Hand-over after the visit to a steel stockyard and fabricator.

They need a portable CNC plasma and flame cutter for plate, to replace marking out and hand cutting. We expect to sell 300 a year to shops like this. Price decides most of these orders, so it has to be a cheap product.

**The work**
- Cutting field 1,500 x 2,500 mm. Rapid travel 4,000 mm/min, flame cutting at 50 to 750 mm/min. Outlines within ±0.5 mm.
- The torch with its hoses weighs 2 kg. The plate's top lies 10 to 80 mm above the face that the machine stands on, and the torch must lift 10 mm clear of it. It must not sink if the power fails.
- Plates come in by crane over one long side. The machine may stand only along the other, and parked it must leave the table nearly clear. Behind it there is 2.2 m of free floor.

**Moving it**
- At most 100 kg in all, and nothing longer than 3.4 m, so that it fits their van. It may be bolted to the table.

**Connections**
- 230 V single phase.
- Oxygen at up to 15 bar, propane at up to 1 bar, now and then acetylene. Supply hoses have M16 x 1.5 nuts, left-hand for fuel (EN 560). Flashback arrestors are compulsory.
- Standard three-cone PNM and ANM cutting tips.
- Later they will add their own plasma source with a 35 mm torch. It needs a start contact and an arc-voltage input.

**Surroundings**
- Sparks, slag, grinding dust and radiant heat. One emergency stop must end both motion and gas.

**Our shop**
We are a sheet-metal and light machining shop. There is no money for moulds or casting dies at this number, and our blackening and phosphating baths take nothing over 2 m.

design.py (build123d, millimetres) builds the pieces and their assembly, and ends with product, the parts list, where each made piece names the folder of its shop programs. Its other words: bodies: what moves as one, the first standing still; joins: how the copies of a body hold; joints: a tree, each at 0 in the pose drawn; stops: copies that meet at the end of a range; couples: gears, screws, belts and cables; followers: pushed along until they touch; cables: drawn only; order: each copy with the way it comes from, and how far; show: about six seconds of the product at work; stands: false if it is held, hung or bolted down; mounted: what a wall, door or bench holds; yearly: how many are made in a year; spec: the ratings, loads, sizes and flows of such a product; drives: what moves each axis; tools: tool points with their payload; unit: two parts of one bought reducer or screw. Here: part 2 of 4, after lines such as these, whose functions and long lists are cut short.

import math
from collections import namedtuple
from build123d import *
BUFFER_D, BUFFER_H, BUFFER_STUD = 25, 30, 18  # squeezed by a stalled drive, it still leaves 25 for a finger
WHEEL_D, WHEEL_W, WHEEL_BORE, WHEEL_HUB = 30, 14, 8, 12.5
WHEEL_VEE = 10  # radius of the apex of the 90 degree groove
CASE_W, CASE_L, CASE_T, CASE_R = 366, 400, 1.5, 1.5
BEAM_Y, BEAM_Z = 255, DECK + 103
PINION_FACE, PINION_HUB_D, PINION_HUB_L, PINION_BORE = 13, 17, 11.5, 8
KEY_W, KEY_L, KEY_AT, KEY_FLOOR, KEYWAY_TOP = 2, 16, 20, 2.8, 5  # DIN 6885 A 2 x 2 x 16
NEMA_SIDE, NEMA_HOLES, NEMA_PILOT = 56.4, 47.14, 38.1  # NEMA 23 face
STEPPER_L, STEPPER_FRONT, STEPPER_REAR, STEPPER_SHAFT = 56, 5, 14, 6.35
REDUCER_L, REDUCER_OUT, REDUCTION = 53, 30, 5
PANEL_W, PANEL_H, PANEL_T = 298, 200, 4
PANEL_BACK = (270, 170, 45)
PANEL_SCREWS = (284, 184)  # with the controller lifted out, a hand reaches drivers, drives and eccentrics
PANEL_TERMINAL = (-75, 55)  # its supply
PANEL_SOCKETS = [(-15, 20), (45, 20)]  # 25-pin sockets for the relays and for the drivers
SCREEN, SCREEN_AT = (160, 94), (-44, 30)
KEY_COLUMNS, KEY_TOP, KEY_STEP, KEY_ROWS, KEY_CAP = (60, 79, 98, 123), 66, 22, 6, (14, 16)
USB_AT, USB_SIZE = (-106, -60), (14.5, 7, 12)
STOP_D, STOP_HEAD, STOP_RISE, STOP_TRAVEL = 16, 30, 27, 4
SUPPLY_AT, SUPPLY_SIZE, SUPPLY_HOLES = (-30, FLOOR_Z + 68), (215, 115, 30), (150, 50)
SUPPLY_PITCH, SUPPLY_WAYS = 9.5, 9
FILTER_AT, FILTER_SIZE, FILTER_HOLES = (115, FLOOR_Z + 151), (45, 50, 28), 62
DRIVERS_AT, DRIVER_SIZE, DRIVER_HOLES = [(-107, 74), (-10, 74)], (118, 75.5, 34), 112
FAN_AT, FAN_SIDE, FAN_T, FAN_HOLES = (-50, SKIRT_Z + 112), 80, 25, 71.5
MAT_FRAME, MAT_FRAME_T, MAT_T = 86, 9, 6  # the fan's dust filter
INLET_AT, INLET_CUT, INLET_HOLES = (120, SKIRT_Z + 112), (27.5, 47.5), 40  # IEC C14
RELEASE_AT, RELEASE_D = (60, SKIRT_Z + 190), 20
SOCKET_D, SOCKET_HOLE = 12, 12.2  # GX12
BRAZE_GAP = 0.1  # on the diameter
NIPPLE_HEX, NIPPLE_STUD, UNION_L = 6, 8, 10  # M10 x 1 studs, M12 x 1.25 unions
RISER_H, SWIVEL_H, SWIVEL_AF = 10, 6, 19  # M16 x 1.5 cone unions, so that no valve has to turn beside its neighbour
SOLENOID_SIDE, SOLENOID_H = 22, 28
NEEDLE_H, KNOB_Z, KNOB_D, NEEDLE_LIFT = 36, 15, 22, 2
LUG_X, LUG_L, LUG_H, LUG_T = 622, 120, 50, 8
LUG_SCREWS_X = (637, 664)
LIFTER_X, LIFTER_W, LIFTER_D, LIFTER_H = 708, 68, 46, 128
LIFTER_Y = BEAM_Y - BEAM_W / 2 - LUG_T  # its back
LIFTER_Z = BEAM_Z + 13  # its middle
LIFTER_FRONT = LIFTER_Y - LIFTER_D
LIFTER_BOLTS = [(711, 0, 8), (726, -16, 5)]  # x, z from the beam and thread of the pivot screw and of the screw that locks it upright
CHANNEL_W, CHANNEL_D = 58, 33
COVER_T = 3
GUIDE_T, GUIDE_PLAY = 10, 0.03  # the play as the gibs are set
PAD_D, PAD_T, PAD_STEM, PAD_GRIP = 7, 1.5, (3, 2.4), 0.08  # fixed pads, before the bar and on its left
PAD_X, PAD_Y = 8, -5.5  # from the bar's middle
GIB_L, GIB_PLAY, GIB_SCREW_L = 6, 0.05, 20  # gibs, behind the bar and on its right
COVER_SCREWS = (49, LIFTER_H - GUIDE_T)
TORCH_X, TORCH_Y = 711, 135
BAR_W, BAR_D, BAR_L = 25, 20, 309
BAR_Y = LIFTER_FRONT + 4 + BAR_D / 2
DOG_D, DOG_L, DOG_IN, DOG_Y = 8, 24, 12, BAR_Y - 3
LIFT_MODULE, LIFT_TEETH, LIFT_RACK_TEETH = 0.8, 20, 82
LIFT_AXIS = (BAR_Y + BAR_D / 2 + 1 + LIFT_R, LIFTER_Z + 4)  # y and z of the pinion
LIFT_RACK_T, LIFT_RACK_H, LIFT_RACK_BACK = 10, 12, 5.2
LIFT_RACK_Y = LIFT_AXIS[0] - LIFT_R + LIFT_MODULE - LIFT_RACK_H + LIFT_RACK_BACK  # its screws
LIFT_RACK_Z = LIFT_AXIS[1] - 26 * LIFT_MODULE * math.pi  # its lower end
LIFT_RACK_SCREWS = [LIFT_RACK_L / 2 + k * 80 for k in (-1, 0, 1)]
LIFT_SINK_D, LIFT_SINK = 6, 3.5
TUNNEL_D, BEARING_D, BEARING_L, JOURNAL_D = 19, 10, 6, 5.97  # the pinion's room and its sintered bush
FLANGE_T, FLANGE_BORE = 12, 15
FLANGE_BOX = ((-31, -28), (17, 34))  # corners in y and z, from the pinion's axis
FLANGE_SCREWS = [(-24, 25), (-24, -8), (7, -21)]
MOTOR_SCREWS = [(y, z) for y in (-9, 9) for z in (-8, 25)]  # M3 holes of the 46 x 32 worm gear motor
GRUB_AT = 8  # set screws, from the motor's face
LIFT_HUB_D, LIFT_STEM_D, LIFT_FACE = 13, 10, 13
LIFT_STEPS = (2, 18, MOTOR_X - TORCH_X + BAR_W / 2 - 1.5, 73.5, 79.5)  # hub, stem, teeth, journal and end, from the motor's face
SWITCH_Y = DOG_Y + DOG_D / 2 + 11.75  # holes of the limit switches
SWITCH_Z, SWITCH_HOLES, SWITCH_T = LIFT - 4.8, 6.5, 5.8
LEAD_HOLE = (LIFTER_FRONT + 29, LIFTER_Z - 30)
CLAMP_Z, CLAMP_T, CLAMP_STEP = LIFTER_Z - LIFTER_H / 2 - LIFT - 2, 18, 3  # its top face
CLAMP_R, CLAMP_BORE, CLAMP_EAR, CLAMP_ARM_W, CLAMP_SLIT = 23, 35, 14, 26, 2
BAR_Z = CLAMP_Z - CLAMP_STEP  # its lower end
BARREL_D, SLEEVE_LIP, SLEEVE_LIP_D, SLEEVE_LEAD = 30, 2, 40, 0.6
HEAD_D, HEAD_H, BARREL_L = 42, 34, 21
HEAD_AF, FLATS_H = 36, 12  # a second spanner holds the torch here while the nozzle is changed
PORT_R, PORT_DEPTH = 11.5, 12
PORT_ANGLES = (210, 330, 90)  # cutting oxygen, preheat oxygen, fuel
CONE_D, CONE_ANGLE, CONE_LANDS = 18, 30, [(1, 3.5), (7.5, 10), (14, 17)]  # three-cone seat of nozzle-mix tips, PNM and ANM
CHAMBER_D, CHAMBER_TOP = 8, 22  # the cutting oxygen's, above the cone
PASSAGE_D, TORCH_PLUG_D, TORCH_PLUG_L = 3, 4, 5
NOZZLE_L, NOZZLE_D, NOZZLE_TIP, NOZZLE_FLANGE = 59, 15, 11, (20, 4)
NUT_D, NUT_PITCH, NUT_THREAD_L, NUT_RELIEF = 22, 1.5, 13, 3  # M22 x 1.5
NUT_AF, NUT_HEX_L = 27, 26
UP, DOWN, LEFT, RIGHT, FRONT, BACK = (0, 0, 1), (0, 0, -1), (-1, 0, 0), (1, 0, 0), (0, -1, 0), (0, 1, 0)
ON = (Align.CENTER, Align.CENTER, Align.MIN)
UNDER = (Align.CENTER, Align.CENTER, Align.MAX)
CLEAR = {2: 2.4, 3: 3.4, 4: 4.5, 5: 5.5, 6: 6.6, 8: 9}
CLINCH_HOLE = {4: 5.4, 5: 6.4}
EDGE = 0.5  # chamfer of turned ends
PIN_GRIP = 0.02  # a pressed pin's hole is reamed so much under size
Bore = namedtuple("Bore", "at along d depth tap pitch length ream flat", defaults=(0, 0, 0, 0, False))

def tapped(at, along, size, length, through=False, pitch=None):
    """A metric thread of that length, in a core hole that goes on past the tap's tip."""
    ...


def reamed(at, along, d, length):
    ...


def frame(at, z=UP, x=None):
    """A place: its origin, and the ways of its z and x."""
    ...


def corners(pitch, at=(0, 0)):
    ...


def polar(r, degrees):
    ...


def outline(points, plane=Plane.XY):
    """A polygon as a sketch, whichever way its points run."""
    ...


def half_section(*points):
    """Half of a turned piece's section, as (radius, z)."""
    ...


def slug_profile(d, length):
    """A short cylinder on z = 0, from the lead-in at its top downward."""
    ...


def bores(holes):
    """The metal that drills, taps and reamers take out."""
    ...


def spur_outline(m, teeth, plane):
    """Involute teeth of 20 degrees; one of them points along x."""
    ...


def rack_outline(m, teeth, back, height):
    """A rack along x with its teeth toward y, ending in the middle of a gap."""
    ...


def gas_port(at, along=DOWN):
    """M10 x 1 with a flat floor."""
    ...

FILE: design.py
# ================================================================ lifter
LUG_HOLES = [
    *[Bore((x - LUG_X, 0, 0), FRONT, CLEAR[6], LUG_T + 1) for x in LUG_SCREWS_X],
    *[Bore((x - LUG_X, 0, z), FRONT, d + (0.4 if k == 0 else 1.5), LUG_T + 1) for k, (x, z, d) in enumerate(LIFTER_BOLTS)],
]


def make_head_lug():
    with BuildPart() as lug:
        Box(LUG_L, LUG_T, LUG_H, align=(Align.MIN, Align.MAX, Align.CENTER))
        add(bores(LUG_HOLES), mode=Mode.SUBTRACT)
    return lug.part


# The lifter's origin is the middle of its back.
LIFT_Y, LIFT_Z = LIFT_AXIS[0] - LIFTER_Y, LIFT_AXIS[1] - LIFTER_Z
LIFTER_WALL, LIFTER_BACK = (LIFTER_W - CHANNEL_W) / 2, LIFTER_D - CHANNEL_D
SWITCH_SCREWS = [(SWITCH_Y - LIFTER_Y, end * SWITCH_Z + s * SWITCH_HOLES / 2) for end in (1, -1) for s in (-1, 1)]
GUIDE_BAR = (TORCH_X - LIFTER_X, BAR_Y - LIFTER_FRONT - CHANNEL_D / 2)  # the bar's middle, from the guide's
LIFTER_BACK_HOLES = [
    *[tapped((x - LIFTER_X, 0, BEAM_Z + z - LIFTER_Z), FRONT, d, LIFTER_BACK, True) for x, z, d in LIFTER_BOLTS],
    *[Bore((x, 0, z), FRONT, CLEAR[4], LIFTER_BACK + 0.5) for x, z in corners(COVER_SCREWS)],  # for the guides' own screws
    *[tapped((x, 0, z), FRONT, 4, LIFTER_BACK, True) for x, z in corners((2 * PAD_X, COVER_SCREWS[1]), (GUIDE_BAR[0], 0))],  # gib screws
]
LIFTER_SIDE_HOLES = [
    Bore((LIFTER_W / 2, LIFT_Y, LIFT_Z), LEFT, TUNNEL_D, LIFTER_W - BEARING_L, flat=True),
    *[tapped((LIFTER_W / 2, LIFT_Y + y, LIFT_Z + z), LEFT, 4, 8) for y, z in FLANGE_SCREWS],
    *[tapped((LIFTER_W / 2, CHANNEL_D / 2 - LIFTER_D, s * COVER_SCREWS[1] / 2), LEFT, 4, LIFTER_WALL, True) for s in (-1, 1)],  # gib screws
    *[Bore((LIFTER_W / 2, y, z), LEFT, CLEAR[2], LIFTER_WALL + 0.5) for y, z in SWITCH_SCREWS],
    Bore((LIFTER_W / 2, LEAD_HOLE[0] - LIFTER_Y, LEAD_HOLE[1] - LIFTER_Z), LEFT, 7, LIFTER_WALL + 0.5),
]
LIFTER_BUSH_SEAT = [reamed((-LIFTER_W / 2, LIFT_Y, LIFT_Z), RIGHT, BEARING_D, BEARING_L + 1)]


def make_lifter_body():
    with BuildPart() as body:
        with BuildSketch(Plane.XZ):
            RectangleRounded(LIFTER_W, LIFTER_H, 2)
        extrude(amount=LIFTER_D)
        with Locations((0, -LIFTER_D, 0)):
            Box(CHANNEL_W, CHANNEL_D, LIFTER_H, align=(Align.CENTER, Align.MIN, Align.CENTER), mode=Mode.SUBTRACT)
        for tool in bores(LIFTER_BACK_HOLES + LIFTER_SIDE_HOLES + LIFTER_BUSH_SEAT):
            add(tool, mode=Mode.SUBTRACT)
    return body.part


def make_lifter_cover():
    with BuildPart() as cover:
        with BuildSketch():
            RectangleRounded(LIFTER_W, LIFTER_H, 2)
            with Locations(*corners(COVER_SCREWS)):
                Circle(CLEAR[4] / 2, mode=Mode.SUBTRACT)
        extrude(amount=COVER_T)
    return cover.part


GUIDE_WINDOW = (BAR_W + GUIDE_PLAY + 2 * PAD_T, BAR_D + GUIDE_PLAY + 2 * PAD_T, 2.5)
GUIDE_RACK = (GUIDE_BAR[0] - (BAR_W + LIFT_RACK_T) / 2, GUIDE_BAR[1] + LIFT_RACK_Y - BAR_Y - LIFT_RACK_BACK + LIFT_RACK_H / 2)
GUIDE_RACK_WINDOW = (LIFT_RACK_T + 2, LIFT_RACK_H + 2, 2.5)
GUIDE_W = CHANNEL_W - 0.1


def on_bar(x, y, out):
    """Where a pad or gib meets the bar, in the guide, and the way that it leads from there."""
    return Vector(GUIDE_BAR[0] + x, GUIDE_BAR[1] + y, GUIDE_T / 2) + Vector(out) * GUIDE_PLAY / 2, Vector(out)


def to_window(at, out, d):
    """A hole from the guide's edge into its window."""
    edge = Vector(out.X * GUIDE_W / 2 or at.X, out.Y * CHANNEL_D / 2 or at.Y, at.Z)
    return Bore(tuple(edge), tuple(-out), d, round((edge - at).length))


PAD_SPOTS = [*[on_bar(s * PAD_X, -BAR_D / 2, FRONT) for s in (-1, 1)], on_bar(-BAR_W / 2, PAD_Y, LEFT)]
GIB_SPOTS = [*[on_bar(s * PAD_X, BAR_D / 2, BACK) for s in (-1, 1)], on_bar(BAR_W / 2, -GUIDE_BAR[1], RIGHT)]
GUIDE_HOLES = [
    *[to_window(*spot, PAD_STEM[0]) for spot in PAD_SPOTS],
    *[to_window(*spot, PAD_D) for spot in GIB_SPOTS],
    *[tapped((x, y, GUIDE_T / 2), FRONT if y > 0 else BACK, 4, 8.5) for x, y in corners((COVER_SCREWS[0], CHANNEL_D))],
]


def make_lift_guide():
    with BuildPart() as guide:
        with BuildSketch():
            RectangleRounded(GUIDE_W, CHANNEL_D, 1)
            with Locations(GUIDE_BAR):
                RectangleRounded(*GUIDE_WINDOW, mode=Mode.SUBTRACT)
            with Locations(GUIDE_RACK):
                RectangleRounded(*GUIDE_RACK_WINDOW, mode=Mode.SUBTRACT)
        extrude(amount=GUIDE_T)
        for tool in bores(GUIDE_HOLES):
            add(tool, mode=Mode.SUBTRACT)
    return guide.part


PAD_STEM_R, PAD_L = (PAD_STEM[0] + PAD_GRIP) / 2, PAD_T + PAD_STEM[1]
PAD_PROFILE = [(PAD_STEM_R - 0.3, PAD_L), (PAD_STEM_R, PAD_L - 0.3), (PAD_STEM_R, PAD_T), (PAD_D / 2, PAD_T), (PAD_D / 2, 0)]
GIB_PROFILE = slug_profile(PAD_D - GIB_PLAY, GIB_L)


def make_guide_pad():
    with BuildPart() as pad:
        revolve(half_section((0, PAD_L), *PAD_PROFILE, (0, 0)), Axis.Z)
    return pad.part


def make_gib():
    """A set screw pushes it up to the bar, and takes up wear."""
    with BuildPart() as gib:
        revolve(half_section((0, GIB_L), *GIB_PROFILE, (0, 0)), Axis.Z)
    return gib.part


BAR_HOLES = [
    tapped((0, 0, 0), UP, 8, 18),
    *[tapped((-BAR_W / 2, LIFT_RACK_Y - BAR_Y, LIFT_RACK_Z + z - BAR_Z), RIGHT, 3, 7) for z in LIFT_RACK_SCREWS],
    reamed((BAR_W / 2, DOG_Y - BAR_Y, LIFTER_Z - BAR_Z), LEFT, DOG_D - PIN_GRIP, DOG_IN + 0.5),
]


def make_lift_bar():
    with BuildPart() as bar:
        Box(BAR_W, BAR_D, BAR_L, align=ON)
        add(bores(BAR_HOLES), mode=Mode.SUBTRACT)
    return bar.part


def make_lift_rack():
    with BuildPart() as rack:
        extrude(rack_outline(LIFT_MODULE, LIFT_RACK_TEETH, LIFT_RACK_BACK, LIFT_RACK_H), LIFT_RACK_T)
        with Locations(*[(x, 0, LIFT_RACK_T) for x in LIFT_RACK_SCREWS]):
            CounterBoreHole(CLEAR[3] / 2, LIFT_SINK_D / 2, LIFT_SINK)
    return rack.part


MOTOR_SHAFT_D = 6
LIFT_PINION_BORE = [reamed((0, 0, LIFT_STEPS[0]), UP, MOTOR_SHAFT_D + 0.02, 12.5)]
LIFT_PINION_HOLES = [tapped((*polar(LIFT_HUB_D / 2, a), GRUB_AT), (*polar(-1, a), 0), 3, (LIFT_HUB_D - MOTOR_SHAFT_D) / 2, True) for a in (0, -90)]

LIFT_WAIST = [(d / 2, z) for d, z in ((LIFT_HUB_D, LIFT_STEPS[1]), (LIFT_STEM_D, LIFT_STEPS[1] + 3), (LIFT_STEM_D, LIFT_STEPS[2] - 8), (LIFT_HUB_D, LIFT_STEPS[2] - 6.5))]


def make_lift_pinion():
    hub, _, teeth, journal, end = LIFT_STEPS
    a, b, c = LIFT_HUB_D / 2, LIFT_STEM_D / 2, JOURNAL_D / 2
    with BuildPart() as pinion:
        revolve(half_section((0, hub), (a - EDGE, hub), (a, hub + EDGE), *LIFT_WAIST,
                             (a, teeth), (b, teeth), (b, journal), (c, journal), (c, end - EDGE), (c - EDGE, end), (0, end)), Axis.Z)
        extrude(spur_outline(LIFT_MODULE, LIFT_TEETH, Plane.XY.offset(teeth)), LIFT_FACE, dir=UP)
        for tool in bores(LIFT_PINION_BORE + LIFT_PINION_HOLES):
            add(tool, mode=Mode.SUBTRACT)
    return pinion.part


# The flange lies in the lifter's y and z, with its origin on the pinion's axis.
FLANGE_SIZE = tuple(b - a for a, b in zip(*FLANGE_BOX))
FLANGE_MID = tuple((a + b) / 2 for a, b in zip(*FLANGE_BOX))
FLANGE_FACE_HOLES = [
    Bore((0, 0, 0), UP, FLANGE_BORE, FLANGE_T + 0.5),
    *[Bore((y, z, 0), UP, CLEAR[3], FLANGE_T + 0.5) for y, z in MOTOR_SCREWS],
    *[Bore((y, z, 0), UP, 6, 4, flat=True) for y, z in MOTOR_SCREWS],
    *[Bore((y, z, 0), UP, CLEAR[4], FLANGE_T + 0.5) for y, z in FLANGE_SCREWS],
]
FLANGE_KEY_HOLES = [  # a key reaches the set screws through these
    Bore((FLANGE_BOX[1][0], 0, FLANGE_T - GRUB_AT), LEFT, 3.5, FLANGE_BOX[1][0] - 4),
    Bore((0, FLANGE_BOX[0][1], FLANGE_T - GRUB_AT), BACK, 3.5, -FLANGE_BOX[0][1] - 4),
]


def make_motor_flange():
    with BuildPart() as flange:
        with BuildSketch():
            with Locations(FLANGE_MID):
                RectangleRounded(*FLANGE_SIZE, 4)
        extrude(amount=FLANGE_T)
        for tool in bores(FLANGE_FACE_HOLES + FLANGE_KEY_HOLES):
            add(tool, mode=Mode.SUBTRACT)
    return flange.part


# ================================================================ torch
CLAMP_REACH, CLAMP_SEAT = BAR_Y - TORCH_Y, BAR_D + 0.1
CLAMP_SCREW_Y, CLAMP_EAR_W = -CLAMP_R - CLAMP_EAR / 2 + 1, 20
CLAMP_PINCH = [
    tapped((-CLAMP_EAR_W / 2, CLAMP_SCREW_Y, -CLAMP_T / 2), RIGHT, 6, (CLAMP_EAR_W - CLAMP_SLIT) / 2, True),
    Bore((CLAMP_EAR_W / 2, CLAMP_SCREW_Y, -CLAMP_T / 2), LEFT, CLEAR[6], CLAMP_EAR_W / 2 - 0.5),
]
CLAMP_BOLT = [Bore((0, CLAMP_REACH, 0), DOWN, CLEAR[8], CLAMP_T + 0.5)]


def clamp_outline():
    with BuildSketch() as shape:
        Circle(CLAMP_R)
        Rectangle(CLAMP_ARM_W, CLAMP_REACH + BAR_D / 2 + 5, align=(Align.CENTER, Align.MIN))
        Rectangle(CLAMP_EAR_W, CLAMP_R + CLAMP_EAR, align=(Align.CENTER, Align.MAX))
        fillet([v for v in shape.vertices() if abs(math.hypot(v.X, v.Y) - CLAMP_R) < 0.01 and abs(v.Y) > 1], 5.5)
        fillet([v for v in shape.vertices() if math.hypot(v.X, v.Y) > CLAMP_R + CLAMP_EAR], 2)
    return shape.sketch


def make_torch_clamp():
    with BuildPart() as clamp:
        extrude(clamp_outline(), CLAMP_T, dir=DOWN)
        Hole(CLAMP_BORE / 2)
        with Locations((0, CLAMP_REACH, 0)):  # the bar's end sits in this groove
            Box(CLAMP_ARM_W, CLAMP_SEAT, CLAMP_STEP, align=UNDER, mode=Mode.SUBTRACT)
        Box(CLAMP_SLIT, CLAMP_R + CLAMP_EAR, CLAMP_T, align=(Align.CENTER, Align.MAX, Align.MAX), mode=Mode.SUBTRACT)
        for tool in bores(CLAMP_BOLT + CLAMP_PINCH):
            add(tool, mode=Mode.SUBTRACT)
    return clamp.part


def make_insulating_sleeve():
    a, b = BARREL_D / 2, CLAMP_BORE / 2
    with BuildPart() as sleeve:
        revolve(half_section((a, -CLAMP_T), (b - EDGE, -CLAMP_T), (b, EDGE - CLAMP_T), (b, 0), (SLEEVE_LIP_D / 2, 0), (SLEEVE_LIP_D / 2, SLEEVE_LIP),
                             (a + SLEEVE_LEAD, SLEEVE_LIP), (a, SLEEVE_LIP - SLEEVE_LEAD)), Axis.Z)
        Box(CLAMP_SLIT, SLEEVE_LIP_D, 3 * CLAMP_T, align=(Align.CENTER, Align.MAX, Align.CENTER), mode=Mode.SUBTRACT)
    return sleeve.part


CONE_SLOPE, CONE_L = math.tan(math.radians(CONE_ANGLE / 2)), CONE_LANDS[-1][1]
CONE_GALLERIES = [(low[1], high[0]) for low, high in zip(CONE_LANDS, CONE_LANDS[1:])]  # fuel, preheat oxygen
HEAD_TOP, BARREL_END = SLEEVE_LIP + HEAD_H, SLEEVE_LIP - BARREL_L
CROSS_LEVELS = (CHAMBER_TOP - 2, *[sum(gallery) / 2 for gallery in CONE_GALLERIES[::-1]])
CROSS_HOLES = [((*polar(HEAD_D / 2, a), z), (*polar(-1, a), 0)) for a, z in zip(PORT_ANGLES, CROSS_LEVELS)]
TORCH_PORTS = [
    *[gas_port((*polar(PORT_R, a), HEAD_TOP)) for a in PORT_ANGLES],
    *[Bore((*polar(PORT_R, a), HEAD_TOP), DOWN, PASSAGE_D + 0.5, HEAD_TOP - z + 1) for a, z in zip(PORT_ANGLES, CROSS_LEVELS)],
]


def on_cone(z):
    return CONE_D / 2 - CONE_SLOPE * z, z


TORCH_PASSAGES = [
    *[Bore(at, along, TORCH_PLUG_D + BRAZE_GAP, TORCH_PLUG_L) for at, along in CROSS_HOLES],
    *[Bore(at, along, PASSAGE_D, round(HEAD_D / 2 - on_cone(at[2])[0] + 1)) for at, along in CROSS_HOLES],
]
NUT_CORE, NUT_RELIEF_R, NUT_TOP, FLANGE_GAP = (NUT_D - NUT_PITCH) / 2, NUT_D / 2 + 0.2, -NOZZLE_FLANGE[1], 1  # the flange stands clear, so the cones take the nut's whole force
THREAD_END = NUT_TOP - 0.5
SEAT_PROFILE = [(NUT_CORE, FLANGE_GAP), on_cone(FLANGE_GAP), on_cone((CONE_D - CHAMBER_D) / 2 / CONE_SLOPE)]
CHAMBER = Bore((0, 0, BARREL_END), UP, CHAMBER_D, CHAMBER_TOP - BARREL_END)
TORCH_PROFILE = [(BARREL_D / 2 - 1, BARREL_END), (BARREL_D / 2, BARREL_END + 1), (BARREL_D / 2, SLEEVE_LIP),
                 (HEAD_D / 2 - 1, SLEEVE_LIP), (HEAD_D / 2, SLEEVE_LIP + 1), (HEAD_D / 2, HEAD_TOP - 1), (HEAD_D / 2 - 1, HEAD_TOP)]


def make_torch_body():
    relief = [(NUT_RELIEF_R, THREAD_END), (NUT_RELIEF_R, THREAD_END + NUT_RELIEF), (NUT_CORE, THREAD_END + NUT_RELIEF)]
    with BuildPart() as torch:
        revolve(half_section((0, BARREL_END), *TORCH_PROFILE, (0, HEAD_TOP)), Axis.Z)
        revolve(half_section((0, BARREL_END), (NUT_D / 2, BARREL_END), (NUT_D / 2, THREAD_END), *relief, *SEAT_PROFILE, (0, SEAT_PROFILE[-1][1])), Axis.Z, mode=Mode.SUBTRACT)
        with Locations((0, 0, HEAD_TOP)):
            with GridLocations(HEAD_AF + HEAD_D, 0, 2, 1):
                Box(HEAD_D, HEAD_D, FLATS_H, align=UNDER, mode=Mode.SUBTRACT)
        for tool in bores([CHAMBER, *TORCH_PORTS, *TORCH_PASSAGES]):
            add(tool, mode=Mode.SUBTRACT)
    return torch.part


TORCH_PLUG_PROFILE = slug_profile(TORCH_PLUG_D, TORCH_PLUG_L)


def make_torch_plug():
    with BuildPart() as plug:
        revolve(half_section((0, TORCH_PLUG_L), *TORCH_PLUG_PROFILE, (0, 0)), Axis.Z)
    return plug.part


NUT_BORE, NUT_CORNER, NUT_ROOT, NUT_L = NOZZLE_D + 0.5, NUT_AF / math.sqrt(3), NUT_D / 2 - 0.8 * NUT_PITCH, NUT_HEX_L + NUT_RELIEF + NUT_THREAD_L
NUT_CHAMFER = [(NUT_AF / 2 - 2, 0), (NUT_CORNER + EDGE, NUT_CORNER + EDGE + 2 - NUT_AF / 2)]
NUT_NOSE = [(NUT_D / 2 - 1, NUT_L), (NUT_D / 2, NUT_L - 1)]


def make_nozzle_nut():
    neck = [(NUT_CORNER + EDGE, NUT_HEX_L), (NUT_ROOT, NUT_HEX_L), (NUT_ROOT, NUT_HEX_L + NUT_RELIEF), (NUT_D / 2, NUT_HEX_L + NUT_RELIEF)]
    with BuildPart() as nut:
        with BuildSketch():
            RegularPolygon(NUT_CORNER, 6)
        extrude(amount=NUT_L)
        revolve(half_section((NUT_BORE / 2, 0), *NUT_CHAMFER, *neck, *NUT_NOSE[::-1], (NUT_BORE / 2, NUT_L)), Axis.Z, mode=Mode.INTERSECT)
    return nut.part


# ================================================================ standard parts
CAP_HEADS = {2: (3.8, 1.5), 3: (5.5, 2.5), 4: (7, 3), 5: (8.5, 4), 6: (10, 5), 8: (13, 6)}  # ISO 4762: head and key
BUTTON_HEADS = {3: (5.7, 2), 4: (7.6, 2.5), 5: (9.5, 3)}  # ISO 7380: head and key
NUTS = {2: (4, 1.6), 3: (5.5, 2.4), 4: (7, 3.2), 5: (8, 4.7), 6: (10, 5.2)}  # ISO 4032: flats and height
WASHERS = {5: (5.3, 10, 1), 8: (8.4, 24, 2)}  # ISO 7089 and ISO 7093: bore, outside and thickness
CLINCH_BODY = {4: 7.9, 5: 8.7}
TOOTHED_T = 0.6


def hexagon(flats, z=0):
    with BuildSketch(Plane.XY.offset(z)) as sketch:
        RegularPolygon(flats / 2, 6, major_radius=False)
    return sketch.sketch


def turned(*points):
    with BuildPart() as part:
        revolve(half_section(*points), Axis.Z)
    return part.part


def screw(d, length, head, key, socket):
    """A shank under z = 0 and a head, given as (radius, z), with a hexagon socket."""
    tip, top = min(0.12 * d, 0.6), head[-1][1]
    with BuildPart() as part:
        revolve(half_section((0, -length), (d / 2 - tip, -length), (d / 2, tip - length), *head, (0, top)), Axis.Z)
        extrude(hexagon(key, top), -socket, mode=Mode.SUBTRACT)
    return part.part


def make_cap_screw(d, length):
    head, key = CAP_HEADS[d]
    return screw(d, length, [(d / 2, 0), (head / 2, 0), (head / 2, 0.9 * d), (0.45 * head, d)], key, 0.55 * d)


def make_button_screw(d, length):
    head, key = BUTTON_HEADS[d]
    return screw(d, length, [(d / 2, 0), (head / 2, 0), (head / 2, 0.08 * d), (0.45 * head, 0.24 * d), (0.35 * head, 0.42 * d), (0.2 * head, 0.55 * d)], key, 0.33 * d)


def make_countersunk_screw(d, length):
    return screw(d, length, [(d / 2, -0.62 * d), (1.12 * d, 0)], BUTTON_HEADS[d][1], 0.44 * d)


def make_set_screw(d, length):
    return screw(d, length, [(d / 2, 0)], d / 2, 0.4 * d)


def ring_nut(d, flats, height):
    with BuildPart() as nut:
        extrude(hexagon(flats), height)
        Hole(d / 2)
    return nut.part


def make_nut(d):
    return ring_nut(d, *NUTS[d])


def make_lock_nut():  # ISO 7040 M8
    with BuildPart() as nut:
        extrude(hexagon(13), 6.8)
        revolve(half_section((0, 6.8), (6.1, 6.8), (6.1, 8.3), (5.2, 9.2), (0, 9.2)), Axis.Z)
        Hole(4)
    return nut.part


def make_sleeve(bore, outside, length):
    return turned((bore / 2, 0), (outside / 2, 0), (outside / 2, length), (bore / 2, length))


def make_toothed_washer():  # DIN 6798 A, pressed flat
    bore, outside, _ = WASHERS[5]
    with BuildPart() as washer:
        with BuildSketch():
            Circle(outside / 2)
            Circle(bore / 2, mode=Mode.SUBTRACT)
            with PolarLocations(outside / 2, 14):
                Rectangle(2.2, 0.4, mode=Mode.SUBTRACT)
        extrude(amount=TOOTHED_T)
    return washer.part


def make_clinch_nut(d):
    shank, body = CLINCH_HOLE[d] / 2, CLINCH_BODY[d] / 2
    return turned((d / 2, -0.9), (shank, -0.9), (shank, 0), (body, 0), (body, 2), (d / 2, 2))


def make_dowel(d, length):
    return turned((0, 0), (0.4 * d, 0), (d / 2, 0.1 * d), (d / 2, length - 0.1 * d), (0.4 * d, length), (0, length))


def make_key():
    with BuildPart() as key:
        with BuildSketch():
            SlotOverall(KEY_L, KEY_W)
        extrude(amount=KEY_W)
    return key.part


def make_slot_nut():  # for groove 6
    half = [(2.95, 0.9), (2.95, 0), (5.3, 0), (5.3, -3.2), (3.5, -5)]
    with BuildPart() as nut:
        extrude(outline([*half, *[(-y, z) for y, z in half[::-1]]], Plane.YZ.offset(-6)), 17, dir=RIGHT)
        with Locations((8.9, 0, -4.7)):
            Sphere(1.5)
        Hole(2.5)
    return nut.part


def make_buffer():
    r = BUFFER_D / 2
    return turned((0, -BUFFER_H), (r - 2.6, -BUFFER_H), (r - 1.5, 1 - BUFFER_H), (r, 0), (r - 1, 0), (r - 1, -1.5), (0, -1.5))


def make_buffer_stud():
    r = BUFFER_D / 2 - 1
    return turned((0, -1.5), (r, -1.5), (r, 0), (3, 0), (3, BUFFER_STUD - 0.6), (2.4, BUFFER_STUD), (0, BUFFER_STUD))


def make_grommet(hole, bore, panel):
    r, lip = hole / 2, 2
    with BuildPart() as grommet:
        with Locations((0, 0, lip / 2), (0, 0, -panel - lip / 2)):
            Cylinder(r + lip, lip)
        fillet(grommet.edges().filter_by(GeomType.CIRCLE), 0.8)
        Cylinder(r, panel, align=UNDER)
        Hole(bore / 2)
    return grommet.part


# ================================================================ bought wheels, motors and reducers
def make_wheel_ring():
    hub = WHEEL_HUB / 2
    return turned((WHEEL_BORE / 2 + 0.02, 0), (hub, 0), (hub, 3), (hub + 2, 3), (hub + 2, WHEEL_W - 3), (hub, WHEEL_W - 3), (hub, WHEEL_W), (WHEEL_BORE / 2 + 0.02, WHEEL_W))


def make_wheel():
    hub, r, mid = WHEEL_HUB / 2 + 0.04, WHEEL_D / 2, WHEEL_W / 2
    half = [(hub + 2, 2.96), (hub, 2.96), (hub, 0.5), (r - 4, 0.5), (r - 4, 0), (r - 0.5, 0), (r, 0.5), (r, mid - r + WHEEL_VEE)]
    return turned(*half, (WHEEL_VEE, mid), *[(x, WHEEL_W - z) for x, z in half[::-1]])


NEMA_SCREWS = corners((NEMA_HOLES, NEMA_HOLES))
REDUCER_FLANGE, REDUCER_CORE, REDUCER_SPLIT = 12, 14, -26


def nema_section(z, relieved=False):
    with BuildSketch(Plane.XY.offset(z)) as section:
        Rectangle(NEMA_SIDE, NEMA_SIDE)
        chamfer(section.vertices(), 4)
        if relieved:  # room for the screws' heads
            with PolarLocations(NEMA_HOLES / math.sqrt(2) + 5, 4, 45):
                SlotCenterToCenter(10, 9.6, mode=Mode.SUBTRACT)
    return section.sketch


def make_stepper_caps():
    with BuildPart() as caps:
        extrude(nema_section(0), -STEPPER_FRONT)
        Cylinder(NEMA_PILOT / 2, 1.6, align=ON)
        Hole(STEPPER_SHAFT / 2 + 0.05)
        with Locations(*NEMA_SCREWS):
            Hole(2.55)
        extrude(nema_section(-STEPPER_L, True), STEPPER_REAR)
    return caps.part


def make_stepper_stator():
    with BuildPart() as stator:
        extrude(nema_section(-STEPPER_FRONT, True), STEPPER_FRONT + STEPPER_REAR - STEPPER_L)
    return stator.part


def flatted_shaft(d, start, end, flat, flat_l):
    with BuildPart() as shaft:
        revolve(half_section((0, start), (d / 2, start), (d / 2, end - 0.4), (d / 2 - 0.4, end), (0, end)), Axis.Z)
        with Locations((flat - d / 2, 0, end)):
            Box(d, d, flat_l, align=(Align.MIN, Align.CENTER, Align.MAX), mode=Mode.SUBTRACT)
    return shaft.part


def make_stepper_shaft():
    return flatted_shaft(STEPPER_SHAFT, 0.2 - STEPPER_FRONT, 21, STEPPER_SHAFT - 0.5, 15)


REDUCER_THREADS = [((x, y, z), (x, y, z + way * 10)) for z, way in ((0, -1), (-REDUCER_L, 1)) for x, y in NEMA_SCREWS]


def make_reducer_case():
    r, core = NEMA_PILOT / 2, REDUCER_CORE / 2 + 0.04
    with BuildPart() as case:
        extrude(nema_section(0), -REDUCER_FLANGE)
        extrude(nema_section(-REDUCER_L), REDUCER_FLANGE)
        Cylinder(NEMA_SIDE / 2 - 1, REDUCER_L, align=UNDER)
        Cylinder(r, 2, align=ON)
        revolve(half_section((0, -REDUCER_L), (r + 0.05, -REDUCER_L), (r + 0.05, 2 - REDUCER_L), (core - 2, 2 - REDUCER_L), (core - 2, 3.9 - REDUCER_L),
                             (core, 3.9 - REDUCER_L), (core, -0.9), (PINION_BORE / 2 + 0.04, -0.9), (PINION_BORE / 2 + 0.04, 2), (0, 2)), Axis.Z, mode=Mode.SUBTRACT)
        with Locations(*[(Vector(a) + Vector(b)) / 2 for a, b in REDUCER_THREADS]):
            Cylinder(2.5, 10, mode=Mode.SUBTRACT)
    return case.part


def make_reducer_input():
    with BuildPart() as hub:
        with Locations((0, 0, 4 - REDUCER_L)):
            Cylinder(REDUCER_CORE / 2, REDUCER_L + REDUCER_SPLIT - 4.1, align=ON)
            Cylinder(STEPPER_SHAFT / 2, 18, align=ON, mode=Mode.SUBTRACT)
        with Locations((STEPPER_SHAFT / 2 - 0.5, 0, 7 - REDUCER_L)):  # the clamp's jaw lies on the flat
            Box(1, 4, 15, align=(Align.MIN, Align.CENTER, Align.MIN))
    return hub.part


def make_reducer_output():
    r = PINION_BORE / 2
    with BuildPart() as shaft:
        revolve(half_section((0, REDUCER_SPLIT), (REDUCER_CORE / 2, REDUCER_SPLIT), (REDUCER_CORE / 2, -1), (r, -1), (r, REDUCER_OUT - 0.5), (r - 0.5, REDUCER_OUT), (0, REDUCER_OUT)), Axis.Z)
        with BuildSketch(Plane.YZ.offset(KEY_FLOOR)):
            with Locations((0, KEY_AT)):
                SlotOverall(KEY_L, KEY_W, rotation=90)
        extrude(amount=r, mode=Mode.SUBTRACT)
    return shaft.part


GEARBOX_SIZE, GEARBOX_END, CAN_D, CAN_L = (46, 32, 25), 14.5, 24.4, 31
CAN_END = GEARBOX_END - GEARBOX_SIZE[0] - CAN_L
GEARBOX_THREADS = [((-z, y, 0), (-z, y, -5)) for y, z in MOTOR_SCREWS]


def make_lift_gearbox():
    with BuildPart() as box:
        with BuildSketch():
            with Locations((GEARBOX_END - GEARBOX_SIZE[0] / 2, 0)):
                RectangleRounded(*GEARBOX_SIZE[:2], 3)
        extrude(amount=-GEARBOX_SIZE[2])
        Cylinder(5, 0.8, align=ON)
        Hole(MOTOR_SHAFT_D / 2 + 0.05)
        with Locations(*[a for a, _ in GEARBOX_THREADS]):
            Hole(1.5, 5)
    return box.part


def make_lift_motor():
    with BuildPart() as can:
        with Locations(frame((CAN_END, 0, -GEARBOX_SIZE[2] / 2), RIGHT)):
            Cylinder(CAN_D / 2, CAN_L, align=ON)
            fillet(can.edges().sort_by(Axis.X)[0], 1.5)
            Cylinder(5, 2.4, align=UNDER)
            with GridLocations(16, 0, 2, 1):  # solder tags
                Box(0.5, 2.8, 8, align=UNDER)
    return can.part


MOTOR_CAP_BORE, MOTOR_CAP_WALL, MOTOR_CAP_ON, MOTOR_CAP_L = 23.6, 1.7, 7, 20  # 3 % under the can's size


def make_motor_cap():
    """Keeps spatter off the tags, and grips the cable."""
    r, axis = MOTOR_CAP_BORE / 2, -GEARBOX_SIZE[2] / 2
    with BuildPart() as cap:
        with Locations(frame((CAN_END + MOTOR_CAP_ON, 0, axis), LEFT)):
            Cylinder(r + MOTOR_CAP_WALL, MOTOR_CAP_L, align=ON)
            Cylinder(r, MOTOR_CAP_L - MOTOR_CAP_WALL, align=ON, mode=Mode.SUBTRACT)
        with Locations((CAN_END - 6, -8, axis)):
            Cylinder(2.5, CAN_D, align=UNDER, mode=Mode.SUBTRACT)
        with Locations(frame((CAN_END - 7.5, 0, axis - 1.5), BACK)):  # the wires to the limit switches
            Cylinder(3.5, CAN_D, align=ON, mode=Mode.SUBTRACT)
    return cap.part


def make_lift_motor_shaft():
    return flatted_shaft(MOTOR_SHAFT_D, -GEARBOX_SIZE[2], 14, MOTOR_SHAFT_D - 0.5, 11)


# ================================================================ bought electrics
def make_controller():
    with BuildPart() as case:
        with BuildSketch():
            RectangleRounded(PANEL_W, PANEL_H, 5)
        extrude(amount=PANEL_T)
        chamfer(case.edges().group_by(Axis.Z)[-1], 1)
        with BuildSketch():
            RectangleRounded(*PANEL_BACK[:2], 4)
        extrude(amount=-PANEL_BACK[2])
        with Locations(*corners(PANEL_SCREWS)):
            Hole(CLEAR[4] / 2 + 0.25)
        with Locations((*SCREEN_AT, PANEL_T)):
            Box(*SCREEN, 2, align=UNDER, mode=Mode.SUBTRACT)
        with Locations((*USB_AT, PANEL_T)):
            Box(*USB_SIZE, align=UNDER, mode=Mode.SUBTRACT)
        with Locations(*[(x, y, -PANEL_BACK[2]) for x, y in PANEL_SOCKETS]):
            Box(53, 12.5, 6, align=UNDER)
        with Locations((*PANEL_TERMINAL, -PANEL_BACK[2])):
            Box(22, 10, 12, align=UNDER)
    return case.part


def make_screen():
    with BuildPart() as screen:
        Box(*SCREEN, 1.5, align=ON)
    return screen.part


def make_keys(places, size=KEY_CAP):
    with BuildPart() as keys:
        with BuildSketch():
            with Locations(*places):
                RectangleRounded(*size, 2.5)
        extrude(amount=1.5)
    return keys.part

def make_usb_socket():  # USB A
    with BuildPart() as socket:
        Box(*USB_SIZE, align=UNDER)
        Box(12.5, 5.1, 9, align=UNDER, mode=Mode.SUBTRACT)
        with Locations((0, 1, -0.5)):
            Box(11, 1.8, 8.5, align=UNDER)
    return socket.part


def make_controller_plug():  # 25 pins, in a low hood
    with BuildPart() as hood:
        Box(54, 16, 22, align=UNDER)
        chamfer(hood.edges().filter_by(Axis.Y).group_by(Axis.Z)[0], 8)
    return hood.part


STOP_COLLAR, STOP_STEM, STOP_NECK, STOP_DEPTH = (20, 5), 13, 9.5, 28


def make_stop_body():
    r, h, stem = STOP_COLLAR[0] / 2, STOP_COLLAR[1], STOP_STEM / 2 + 0.1
    floor = h - 4 - STOP_TRAVEL
    return turned((0, -STOP_NECK), (STOP_D / 2, -STOP_NECK), (STOP_D / 2, 0), (r, 0), (r, h - 1), (r - 1, h), (stem - 0.6, h), (stem - 0.6, h - 1), (stem, h - 1), (stem, floor), (0, floor))


def make_stop_head():
    h, r = STOP_COLLAR[1], STOP_STEM / 2
    with BuildPart() as head:
        with Locations((0, 0, STOP_RISE)):
            Cylinder(STOP_HEAD / 2, 14, align=UNDER)
        fillet(head.edges().group_by(Axis.Z)[-1], 7)
        fillet(head.edges().group_by(Axis.Z)[0], 1.5)
        revolve(half_section((0, h - 4), (r, h - 4), (r, h - 1), (r - 0.6, h - 1), (r - 0.6, STOP_RISE - 5), (0, STOP_RISE - 5)), Axis.Z)
    return head.part


def make_stop_contacts():
    with BuildPart() as contacts:
        with Locations((0, 0, -STOP_NECK)):
            Box(STOP_COLLAR[0], STOP_COLLAR[0], 6, align=UNDER)
            with GridLocations(8.8, 0, 2, 1):
                Box(8.5, 17.8, STOP_DEPTH - STOP_NECK, align=UNDER)
        with Locations((0, 0, -STOP_DEPTH)):
            with GridLocations(8.8, 13.3, 2, 2):
                Box(2.8, 0.5, 6, align=UNDER)
    return contacts.part


DRIVER_FOOT, DRIVER_BLOCK = 4, (10, 32, 18)
DRIVER_BLOCK_AT = (DRIVER_SIZE[1] / 2 - DRIVER_BLOCK[0] / 2, 22)


def make_driver():
    length, width, height = DRIVER_SIZE
    with BuildPart() as driver:
        Box(width, length, DRIVER_FOOT, align=ON)
        with Locations((-DRIVER_BLOCK[0] / 2, 0)):
            Box(width - DRIVER_BLOCK[0], DRIVER_HOLES - 12, height, align=ON)
        with Locations(*[(DRIVER_BLOCK_AT[0], s * DRIVER_BLOCK_AT[1], DRIVER_FOOT) for s in (-1, 1)]):  # motor and supply behind, signals in front
            Box(*DRIVER_BLOCK, align=ON)
        with BuildSketch():
            with GridLocations(0, DRIVER_HOLES + 4, 1, 2):
                SlotCenterToCenter(4, CLEAR[4], rotation=90)
        extrude(amount=DRIVER_FOOT, mode=Mode.SUBTRACT)
        with Locations((-DRIVER_BLOCK[0] / 2, 0, height)):
            with GridLocations(0, 8, 1, 9):
                Box(40, 3, 1, align=UNDER, mode=Mode.SUBTRACT)
    return driver.part


SUPPLY_STEP, SUPPLY_BLOCK_H = 17, 17
SUPPLY_WAYS_AT = [((SUPPLY_SIZE[0] - SUPPLY_STEP) / 2, 3 - SUPPLY_SIZE[1] / 2 + (k + 0.5) * SUPPLY_PITCH, SUPPLY_BLOCK_H) for k in range(SUPPLY_WAYS)]  # 3 plus, 3 minus, earth, N, L
SUPPLY_THREADS = [((x, y, 0), (x, y, 4)) for x, y in corners(SUPPLY_HOLES)]


def supply_board():
    """The end of the supply's circuit board, on which its terminals stand, with the hole of one post."""
    with BuildPart() as board:
        with BuildSketch(Plane.XY.offset(5)):
            with Locations((SUPPLY_SIZE[0] / 2 - SUPPLY_STEP - 6, SUPPLY_WAYS_AT[SUPPLY_WAYS // 2][1])):
                Rectangle(24, 60)
                Circle(2, mode=Mode.SUBTRACT)
        extrude(amount=1.6)
    return board.part


def make_supply():
    length, width, height = SUPPLY_SIZE
    with BuildPart() as supply:
        Box(length, width, 1.5, align=ON)
        with Locations((-SUPPLY_STEP / 2, 0)):
            Box(length - SUPPLY_STEP, width, height, align=ON)
        with Locations((-SUPPLY_STEP / 2, 0, height)):
            with GridLocations(12, 0, 15, 1):
                Box(5, width - 22, 1, align=UNDER, mode=Mode.SUBTRACT)
        with Locations(*corners(SUPPLY_HOLES)):
            Cylinder(2, 4, align=ON, mode=Mode.SUBTRACT)
        add(supply_board(), mode=Mode.SUBTRACT)
    return supply.part


def make_supply_terminals():
    with BuildPart() as block:
        with Locations(SUPPLY_WAYS_AT[SUPPLY_WAYS // 2]):
            Box(SUPPLY_STEP, SUPPLY_WAYS * SUPPLY_PITCH + 1.5, SUPPLY_BLOCK_H - 1.5, align=UNDER)
            with GridLocations(0, SUPPLY_PITCH, 1, SUPPLY_WAYS + 1):
                Box(SUPPLY_STEP, 1.5, 8, align=ON)
        with Locations(*SUPPLY_WAYS_AT):
            Cylinder(3.3, 2.5, align=ON)
        add(supply_board())
    return block.part


FILTER_TABS, FILTER_TAB_L, FILTER_LUG_T = (24, 20), 8, 1


def make_filter():
    with BuildPart() as mains_filter:
        with BuildSketch():
            SlotCenterToCenter(FILTER_HOLES, 12, rotation=90)
            with GridLocations(0, FILTER_HOLES, 1, 2):
                Circle(CLEAR[4] / 2, mode=Mode.SUBTRACT)
        extrude(amount=FILTER_LUG_T)
        with BuildSketch():
            RectangleRounded(*FILTER_SIZE[:2], 3)
        extrude(amount=FILTER_SIZE[2])
    return mains_filter.part


def make_filter_terminals():
    with BuildPart() as terminals:
        with Locations((0, 0, FILTER_TABS[1])):
            with GridLocations(FILTER_TABS[0], FILTER_SIZE[1] + FILTER_TAB_L, 2, 2):
                Box(8, FILTER_TAB_L, 4)
    return terminals.part


INLET_T, INLET_DEPTH, INLET_TAB_L, INLET_PINS_Y, INLET_SWITCH_Y, ROCKER_TILT = 3, 24, 8, -13.5, 14, 9


def make_inlet():  # IEC C14
    pins = [(-7, INLET_PINS_Y - 2), (7, INLET_PINS_Y - 2), (0, INLET_PINS_Y + 2)]
    with BuildPart() as inlet:
        with BuildSketch():
            RectangleRounded(31, 51.5, 2)
            SlotCenterToCenter(INLET_HOLES, 10)
        extrude(amount=INLET_T)
        with BuildSketch():
            RectangleRounded(INLET_CUT[0] - 0.4, INLET_CUT[1] - 0.4, 2.3)
        extrude(amount=-INLET_DEPTH)
        with BuildSketch(Plane.XY.offset(INLET_T)):
            with Locations((0, INLET_PINS_Y)):
                Polygon((-12.3, -8.3), (12.3, -8.3), (12.3, 3.3), (7.3, 8.3), (-7.3, 8.3), (-12.3, 3.3), align=None)
        extrude(amount=-16.5, mode=Mode.SUBTRACT)
        with Locations(*[(x, y, INLET_T - 1.5) for x, y in pins]):
            Box(2, 4, 15.5, align=UNDER)
        with Locations(*[(x, y, -INLET_DEPTH) for x, y in pins + corners((8, 7), (0, INLET_SWITCH_Y))]):
            Box(0.8, 4.8, INLET_TAB_L, align=UNDER)
        with Locations((0, INLET_SWITCH_Y, INLET_T)):  # the rocker's well
            Box(19.2, 13, 9, align=UNDER, mode=Mode.SUBTRACT)
        with BuildSketch(Plane.XY.offset(INLET_T)):  # the fuse drawer
            Rectangle(24, 8)
            Rectangle(23, 7, mode=Mode.SUBTRACT)
        extrude(amount=-1.5, mode=Mode.SUBTRACT)
        with Locations(*[(s * INLET_HOLES / 2, 0, INLET_T) for s in (-1, 1)]):
            CounterSinkHole(CLEAR[3] / 2, 3.36, counter_sink_angle=90)
    return inlet.part


def make_inlet_rocker():
    with BuildPart() as rocker:
        extrude(outline([(-8.8, 3.2), (0, 1.8), (8.8, 3.2), (8.2, -3), (-8.2, -3)], Plane.XZ), 6.4, both=True)
    return rocker.part


RELEASE_DEPTH, RELEASE_BALL = 14, 8.3


def make_release_switch():
    r = RELEASE_D / 2 - 0.15
    with BuildPart() as body:
        revolve(half_section((0, -RELEASE_DEPTH), (r, -RELEASE_DEPTH), (r, 0), (11.5, 0), (11.5, 1.2), (10.7, 2), (0, 2)), Axis.Z)
        for s in (-1, 1):  # sprung wings
            extrude(outline([(s * (r - 1), -CASE_T), (s * (r + 0.7), -CASE_T), (s * (r - 1), 1 - RELEASE_DEPTH)], Plane.XZ), 1.5, both=True)
        Sphere(RELEASE_BALL + 0.1, mode=Mode.SUBTRACT)
        with Locations(*[(0, s * 3.5, -RELEASE_DEPTH) for s in (-1, 1)]):
            Box(4.8, 0.8, 8, align=UNDER)
    return body.part


def make_release_rocker():
    with BuildPart() as rocker:
        Sphere(RELEASE_BALL)
        extrude(outline([(-10, 4), (0, 2.2), (10, 4), (10, 10), (-10, 10)], Plane.YZ), 10, both=True, mode=Mode.SUBTRACT)
    return rocker.part


FAN_BORE, FAN_HUB, FAN_ARM, FAN_FLANGE = 76.4, 35, 3, 4


def make_fan_frame():
    with BuildPart() as fan:
        with BuildSketch(Plane.XY, Plane.XY.offset(FAN_T - FAN_FLANGE)):
            RectangleRounded(FAN_SIDE, FAN_SIDE, 3.5)
        extrude(amount=FAN_FLANGE)
        Cylinder(FAN_SIDE / 2 - 0.2, FAN_T, align=ON)
        Hole(FAN_BORE / 2)
        with BuildSketch():
            Circle(FAN_HUB / 2)
            Rectangle(FAN_BORE + 1, 4)
            Rectangle(4, FAN_BORE + 1)
        extrude(amount=FAN_ARM)
        Cylinder(4, FAN_T - 8, align=ON)  # bearing tube
        with Locations(*corners((FAN_HOLES, FAN_HOLES))):
            Hole(2.15)
    return fan.part


def make_fan_rotor():
    low, high = FAN_ARM + 0.4, FAN_T - 0.5
    with BuildPart() as rotor:
        revolve(half_section((4.05, low), (FAN_HUB / 2, low), (FAN_HUB / 2, high - 1), (FAN_HUB / 2 - 1, high), (0, high), (0, FAN_T - 7.9), (4.05, FAN_T - 7.9)), Axis.Z)
        with PolarLocations(FAN_HUB / 2 + 7.5, 7):
            with Locations(Location((0, 0, (low + high) / 2), (55, 0, 0))):
                Box(22, 20, 1.2)
    return rotor.part


def make_fan_filter():
    with BuildPart() as cover:
        with BuildSketch():
            RectangleRounded(MAT_FRAME, MAT_FRAME, 6)
            with Locations(*corners((FAN_HOLES, FAN_HOLES))):
                Circle(CLEAR[4] / 2, mode=Mode.SUBTRACT)
        extrude(amount=MAT_FRAME_T)
        Cylinder(FAN_SIDE / 2, MAT_T, align=ON, mode=Mode.SUBTRACT)
        with BuildSketch():
            Circle(FAN_BORE / 2)
            with GridLocations(19, 19, 3, 3):
                Rectangle(FAN_SIDE, 2, mode=Mode.SUBTRACT)
                Rectangle(2, FAN_SIDE, mode=Mode.SUBTRACT)
        extrude(amount=MAT_FRAME_T, mode=Mode.SUBTRACT)
    return cover.part


def make_filter_mat():
    with BuildPart() as mat:
        Cylinder(FAN_SIDE / 2, MAT_T, align=ON)
    return mat.part


SOCKET_FRONT, SOCKET_BACK, SOCKET_CUP, SOCKET_BORE, PLUG_IN, PLUG_L = 9.5, 6.5, 3.5, 9.6, 1, 34


def make_socket(pins):  # GX12
    r, bore = SOCKET_D / 2, SOCKET_BORE / 2
    with BuildPart() as socket:
        revolve(half_section((0, -SOCKET_BACK), (r, -SOCKET_BACK), (r, -2), (7.5, -2), (7.5, 0), (r, 0), (r, SOCKET_FRONT), (bore, SOCKET_FRONT), (bore, PLUG_IN), (0, PLUG_IN)), Axis.Z)
        with Locations((0, bore, PLUG_IN)):  # takes the plug's key
            Box(2.2, 1.2, SOCKET_FRONT, align=ON, mode=Mode.SUBTRACT)
        with Locations((0, 0, -SOCKET_BACK - SOCKET_CUP)):
            with PolarLocations(2.7, pins):
                Cylinder(0.45, SOCKET_BACK + SOCKET_CUP + SOCKET_FRONT - 2, align=ON)
    return socket.part


def make_plug(pins):  # GX12
    r = SOCKET_BORE / 2 - 0.15
    with BuildPart() as plug:
        revolve(half_section((0, 0), (r, 0), (r, 8.7), (r + 0.7, 8.7), (r + 0.7, 10), (r, 10), (r, 12.2), (6.5, 12.2), (6.5, PLUG_L - 11), (4.5, PLUG_L - 8), (4.5, PLUG_L), (0, PLUG_L)), Axis.Z)
        with Locations((0, r - 0.2, 0)):
            Box(1.8, 0.9, 8.5, align=ON)
        with Locations((0, 0, PLUG_L - 3.5)):  # cable clamp
            Box(13, 5, 5)
        with Locations((0, 0, PLUG_L)):
            Hole(2.5, 15)
        with PolarLocations(2.7, pins):
            Cylinder(0.48, 8, align=ON, mode=Mode.SUBTRACT)
    return plug.part


def make_plug_ring():
    r, neck = SOCKET_D / 2, SOCKET_BORE / 2 - 0.05
    return turned((r, 3.5), (7.5, 3.5), (7.5, 12.1), (neck, 12.1), (neck, 10), (r, 10))


RING_T, RING_END = 0.8, (17.8, 0, 2)


def make_ring_terminal():
    with BuildPart() as terminal:
        with BuildSketch():
            Circle(4.75)
            Rectangle(8, 3.4, align=(Align.MIN, Align.CENTER))
            Circle(2.65, mode=Mode.SUBTRACT)
        extrude(amount=RING_T)
        with Locations(frame(RING_END, LEFT)):
            Cylinder(2.45, 10.5, align=ON)
    return terminal.part


LEVER_HINGE, LEVER_SLOPE, LEVER_SWING = (-5.4, 5.3, SWITCH_T / 2), 12.5, 10.5


def make_limit_switch():
    with BuildPart() as case:
        with Locations((0, 1.75, 0)):
            Box(12.8, 6.5, SWITCH_T, align=ON)
        with GridLocations(SWITCH_HOLES, 0, 2, 1):
            Hole(1.05)
        with Locations(LEVER_HINGE):
            Cylinder(0.65, 3.4, mode=Mode.SUBTRACT)
        with Locations((0, -3.25, SWITCH_T / 2)):
            with GridLocations(5.08, 0, 3, 1):
                Box(0.5, 3.5, 1.2)
    return case.part


def make_limit_lever():
    with BuildPart() as lever:
        with Locations(Location(LEVER_HINGE, (0, 0, LEVER_SLOPE))):
            Cylinder(0.6, 3.2)
            Box(10.8, 0.3, 3.2, align=(Align.MIN, Align.CENTER, Align.CENTER))
            with Locations((10.8, 2, 0)):
                Box(2, 4.3, 3.2)
            with Locations((10.8, 3.4, 0)):
                Cylinder(2.4, 2.6)
    return lever.part


DIODE_AT = (0, -3.3, SWITCH_T / 2)


def make_diode():  # DO-41
    """Its legs lie on the outer tags of a limit switch, so that the motor can back off the open switch."""
    with BuildPart() as diode:
        with Locations(frame((0, 0, -2.2), RIGHT)):
            Cylinder(1.35, 5.2)
            Cylinder(0.4, 10.9)
        with Locations((0, 0, -0.6)):
            with GridLocations(10.16, 0, 2, 1):
                Cylinder(0.38, 1.6, align=UNDER)
    return diode.part


GLAND_AF, GLAND_H, GLAND_STUD, GLAND_NUT = 15, 21, 7, (18, 5)


def make_cable_gland():  # M12 x 1.5, closed on its cable
    with BuildPart() as gland:
        revolve(half_section((0, -GLAND_STUD), (6, -GLAND_STUD), (6, 0), (7.2, 0), (7.2, GLAND_H - 6), (4.7, GLAND_H), (0, GLAND_H)), Axis.Z)
        extrude(hexagon(GLAND_AF, 1), 4)
        extrude(hexagon(GLAND_AF, 6), 7.5)
        Hole(2.05)
    return gland.part


# ================================================================ bought gas fittings
GAS_BORE, FITTING_AF = 5, 14
UNION_HEX, UNION_NOSE, ARRESTOR_D, ARRESTOR_L = 6, 12, 21, 60


def spanner_flats(flats, z, height, left):
    """A hexagon. Notches in its corners mark the left-hand thread of a fuel fitting, to EN 560."""
    r, mid = flats / 2, z + height / 2
    with BuildPart() as part:
        extrude(hexagon(flats, z), height)
        if left:
            revolve(half_section((r + 0.1, mid), (r + 2.1, mid - 1.2), (r + 2.1, mid + 1.2)), Axis.Z, mode=Mode.SUBTRACT)
    return part.part


def make_torch_nipple(left=False):
    with BuildPart() as nipple:
        add(spanner_flats(FITTING_AF, 0, NIPPLE_HEX, left))
        Cylinder(5, NIPPLE_STUD, align=UNDER)
        Cylinder(6, NIPPLE_HEX + UNION_L, align=ON)
        Hole(GAS_BORE / 2)
    return nipple.part


# The swivel's origin is the mouth of the riser's cone.
SWIVEL_CONE, SWIVEL_COLLAR, SWIVEL_LIP, SWIVEL_GRIP, SWIVEL_KEY = [(4, -2), (6, 0)], 3, 2.5, 8, 5


def make_riser():
    """A hexagon key in its bore drives it into the manifold."""
    with BuildPart() as riser:
        revolve(half_section((0, -NIPPLE_STUD), (5, -NIPPLE_STUD), (5, 0), (8, 0), (8, RISER_H), *[(r, RISER_H + z) for r, z in SWIVEL_CONE[::-1]], (0, RISER_H + SWIVEL_CONE[0][1])), Axis.Z)
        extrude(hexagon(SWIVEL_KEY), RISER_H, both=True, mode=Mode.SUBTRACT)
    return riser.part


def make_swivel_tail():
    top = SWIVEL_H + NIPPLE_STUD
    with BuildPart() as tail:
        revolve(half_section((0, SWIVEL_CONE[0][1]), SWIVEL_CONE[0], (7, 1), (7, SWIVEL_COLLAR), (5, SWIVEL_COLLAR), (5, top), (0, top)), Axis.Z)
        extrude(hexagon(SWIVEL_KEY), top, both=True, mode=Mode.SUBTRACT)
    return tail.part


def make_swivel_nut(left=False):
    top = SWIVEL_COLLAR + SWIVEL_LIP
    with BuildPart() as nut:
        add(spanner_flats(SWIVEL_AF, -SWIVEL_GRIP, SWIVEL_GRIP + top, left))
        revolve(half_section((0, -SWIVEL_GRIP), (8, -SWIVEL_GRIP), (8, SWIVEL_COLLAR), (5.15, SWIVEL_COLLAR), (5.15, top), (0, top)), Axis.Z, mode=Mode.SUBTRACT)
    return nut.part


def make_screw_plug():  # DIN 908
    with BuildPart() as plug:
        revolve(half_section((0, -8), (3.3, -8), (4, -7.3), (4, 0), (6, 0), (6, 2.5), (5.5, 3), (0, 3)), Axis.Z)
        extrude(hexagon(4, 3), -4, mode=Mode.SUBTRACT)
    return plug.part


COIL_SIZE, COIL_PLUG = (SOLENOID_SIDE + 4, 29, SOLENOID_H - 2), (20, 20, 32)
COIL_Y = (SOLENOID_SIDE + COIL_SIZE[1]) / 2
ARMATURE, ARMATURE_D, COIL_NUT = frame((0, SOLENOID_SIDE / 2, SOLENOID_H / 2), BACK), 9, (8, 13, 4)


def make_solenoid_valve():
    with BuildPart() as valve:
        with BuildSketch():
            RectangleRounded(SOLENOID_SIDE, SOLENOID_SIDE, 2)
        extrude(amount=SOLENOID_H)
        Hole(1.5)
        with Locations((0, 0, SOLENOID_H), frame((0, 0, 0), DOWN)):
            Hole(5, NIPPLE_STUD + 1)
        with Locations(ARMATURE):  # the armature's tube, and the thread of the nut that keeps the coil on it
            Cylinder(ARMATURE_D / 2, COIL_SIZE[1], align=ON)
            Box(ARMATURE_D + 3, 3, 3, align=ON)  # keys the coil
            with Locations((0, 0, COIL_SIZE[1])):
                Cylinder(COIL_NUT[0] / 2, COIL_NUT[2] + 1, align=ON)
    return valve.part


def make_solenoid_coil():
    with BuildPart() as coil:
        with Locations((0, COIL_Y, SOLENOID_H / 2)):
            Box(*COIL_SIZE)
        fillet(coil.edges().filter_by(Axis.Y), 4)
        with Locations((0, COIL_Y, SOLENOID_H / 2 + COIL_SIZE[2] / 2)):
            Box(*COIL_PLUG, align=ON)
        with Locations(ARMATURE):
            Cylinder(ARMATURE_D / 2, COIL_SIZE[1], align=ON, mode=Mode.SUBTRACT)
            Box(ARMATURE_D + 3, 3, 3, align=ON, mode=Mode.SUBTRACT)
    return coil.part


BONNET_L, SEAT_R, SEAT_CONE, SPINDLE_D, SPINDLE_PITCH = 18, 1.25, 0.5, 6, 0.5
SPINDLE = frame((0, 0, KNOB_Z), FRONT)  # its origin is the seat


def make_needle_valve(left=False):
    """Gas rises behind the seat, passes it toward the knob, and leaves upward before it."""
    with BuildPart() as valve:
        extrude(hexagon(FITTING_AF), 5)
        add(spanner_flats(FITTING_AF, NEEDLE_H, -8, left))
        revolve(half_section((0, -NIPPLE_STUD), (5, -NIPPLE_STUD), (5, 0), (6.5, 0), (6.5, KNOB_Z - 9.5), (9, KNOB_Z - 7), (9, KNOB_Z + 7), (6.5, KNOB_Z + 9.5),
                             (6.5, NEEDLE_H), (6, NEEDLE_H), (6, NEEDLE_H + UNION_L), (0, NEEDLE_H + UNION_L)), Axis.Z)
        with Locations(SPINDLE):
            Cylinder(6.5, BONNET_L, align=ON)
            Cylinder(SPINDLE_D / 2, BONNET_L, align=ON, mode=Mode.SUBTRACT)
            Cylinder(SEAT_R, 4, align=UNDER, mode=Mode.SUBTRACT)
            Cone(SEAT_R, SEAT_R + SEAT_CONE, SEAT_CONE, align=UNDER, mode=Mode.SUBTRACT)
        with Locations((0, 3, KNOB_Z + 1.5)):
            Cylinder(1.5, KNOB_Z + 1.5, align=UNDER, mode=Mode.SUBTRACT)
        with Locations((0, -3, KNOB_Z)):
            Cylinder(1.5, NEEDLE_H - KNOB_Z, align=ON, mode=Mode.SUBTRACT)
        with Locations((0, 0, 4), frame((0, 0, NEEDLE_H - 4), DOWN)):
            Cylinder(GAS_BORE / 2, 4 + UNION_L, align=UNDER, mode=Mode.SUBTRACT)
    return valve.part


def make_needle():
    """Its origin meets the seat when the valve is shut."""
    r = SPINDLE_D / 2
    return turned((0, -1.8), (SEAT_R - 0.6, -1.8), (SEAT_R, -SEAT_CONE), (SEAT_R + SEAT_CONE, 0), (SEAT_R + SEAT_CONE, 6), (r, 6), (r, BONNET_L + 10), (0, BONNET_L + 10))


def make_knob():
    with BuildPart() as knob:
        with BuildSketch(Plane.XY.offset(BONNET_L + 2)):
            Circle(KNOB_D / 2)
            with PolarLocations(KNOB_D / 2 + 1.2, 8):
                Circle(2.4, mode=Mode.SUBTRACT)
        extrude(amount=12)
        with Locations((0, 0, BONNET_L + 14)):
            Hole(4, 1)
        Cylinder(SPINDLE_D / 2, BONNET_L + 10, align=ON, mode=Mode.SUBTRACT)
    return knob.part


def make_hose_nut(left=False):
    """Its origin is the end of the union that it screws on."""
    with BuildPart() as nut:
        add(spanner_flats(FITTING_AF + 1, 2 - UNION_L, UNION_L + 4, left))
        revolve(half_section((0, -UNION_L), (6, -UNION_L), (6, 3), (4.1, 3), (4.1, 6), (0, 6)), Axis.Z, mode=Mode.SUBTRACT)
    return nut.part
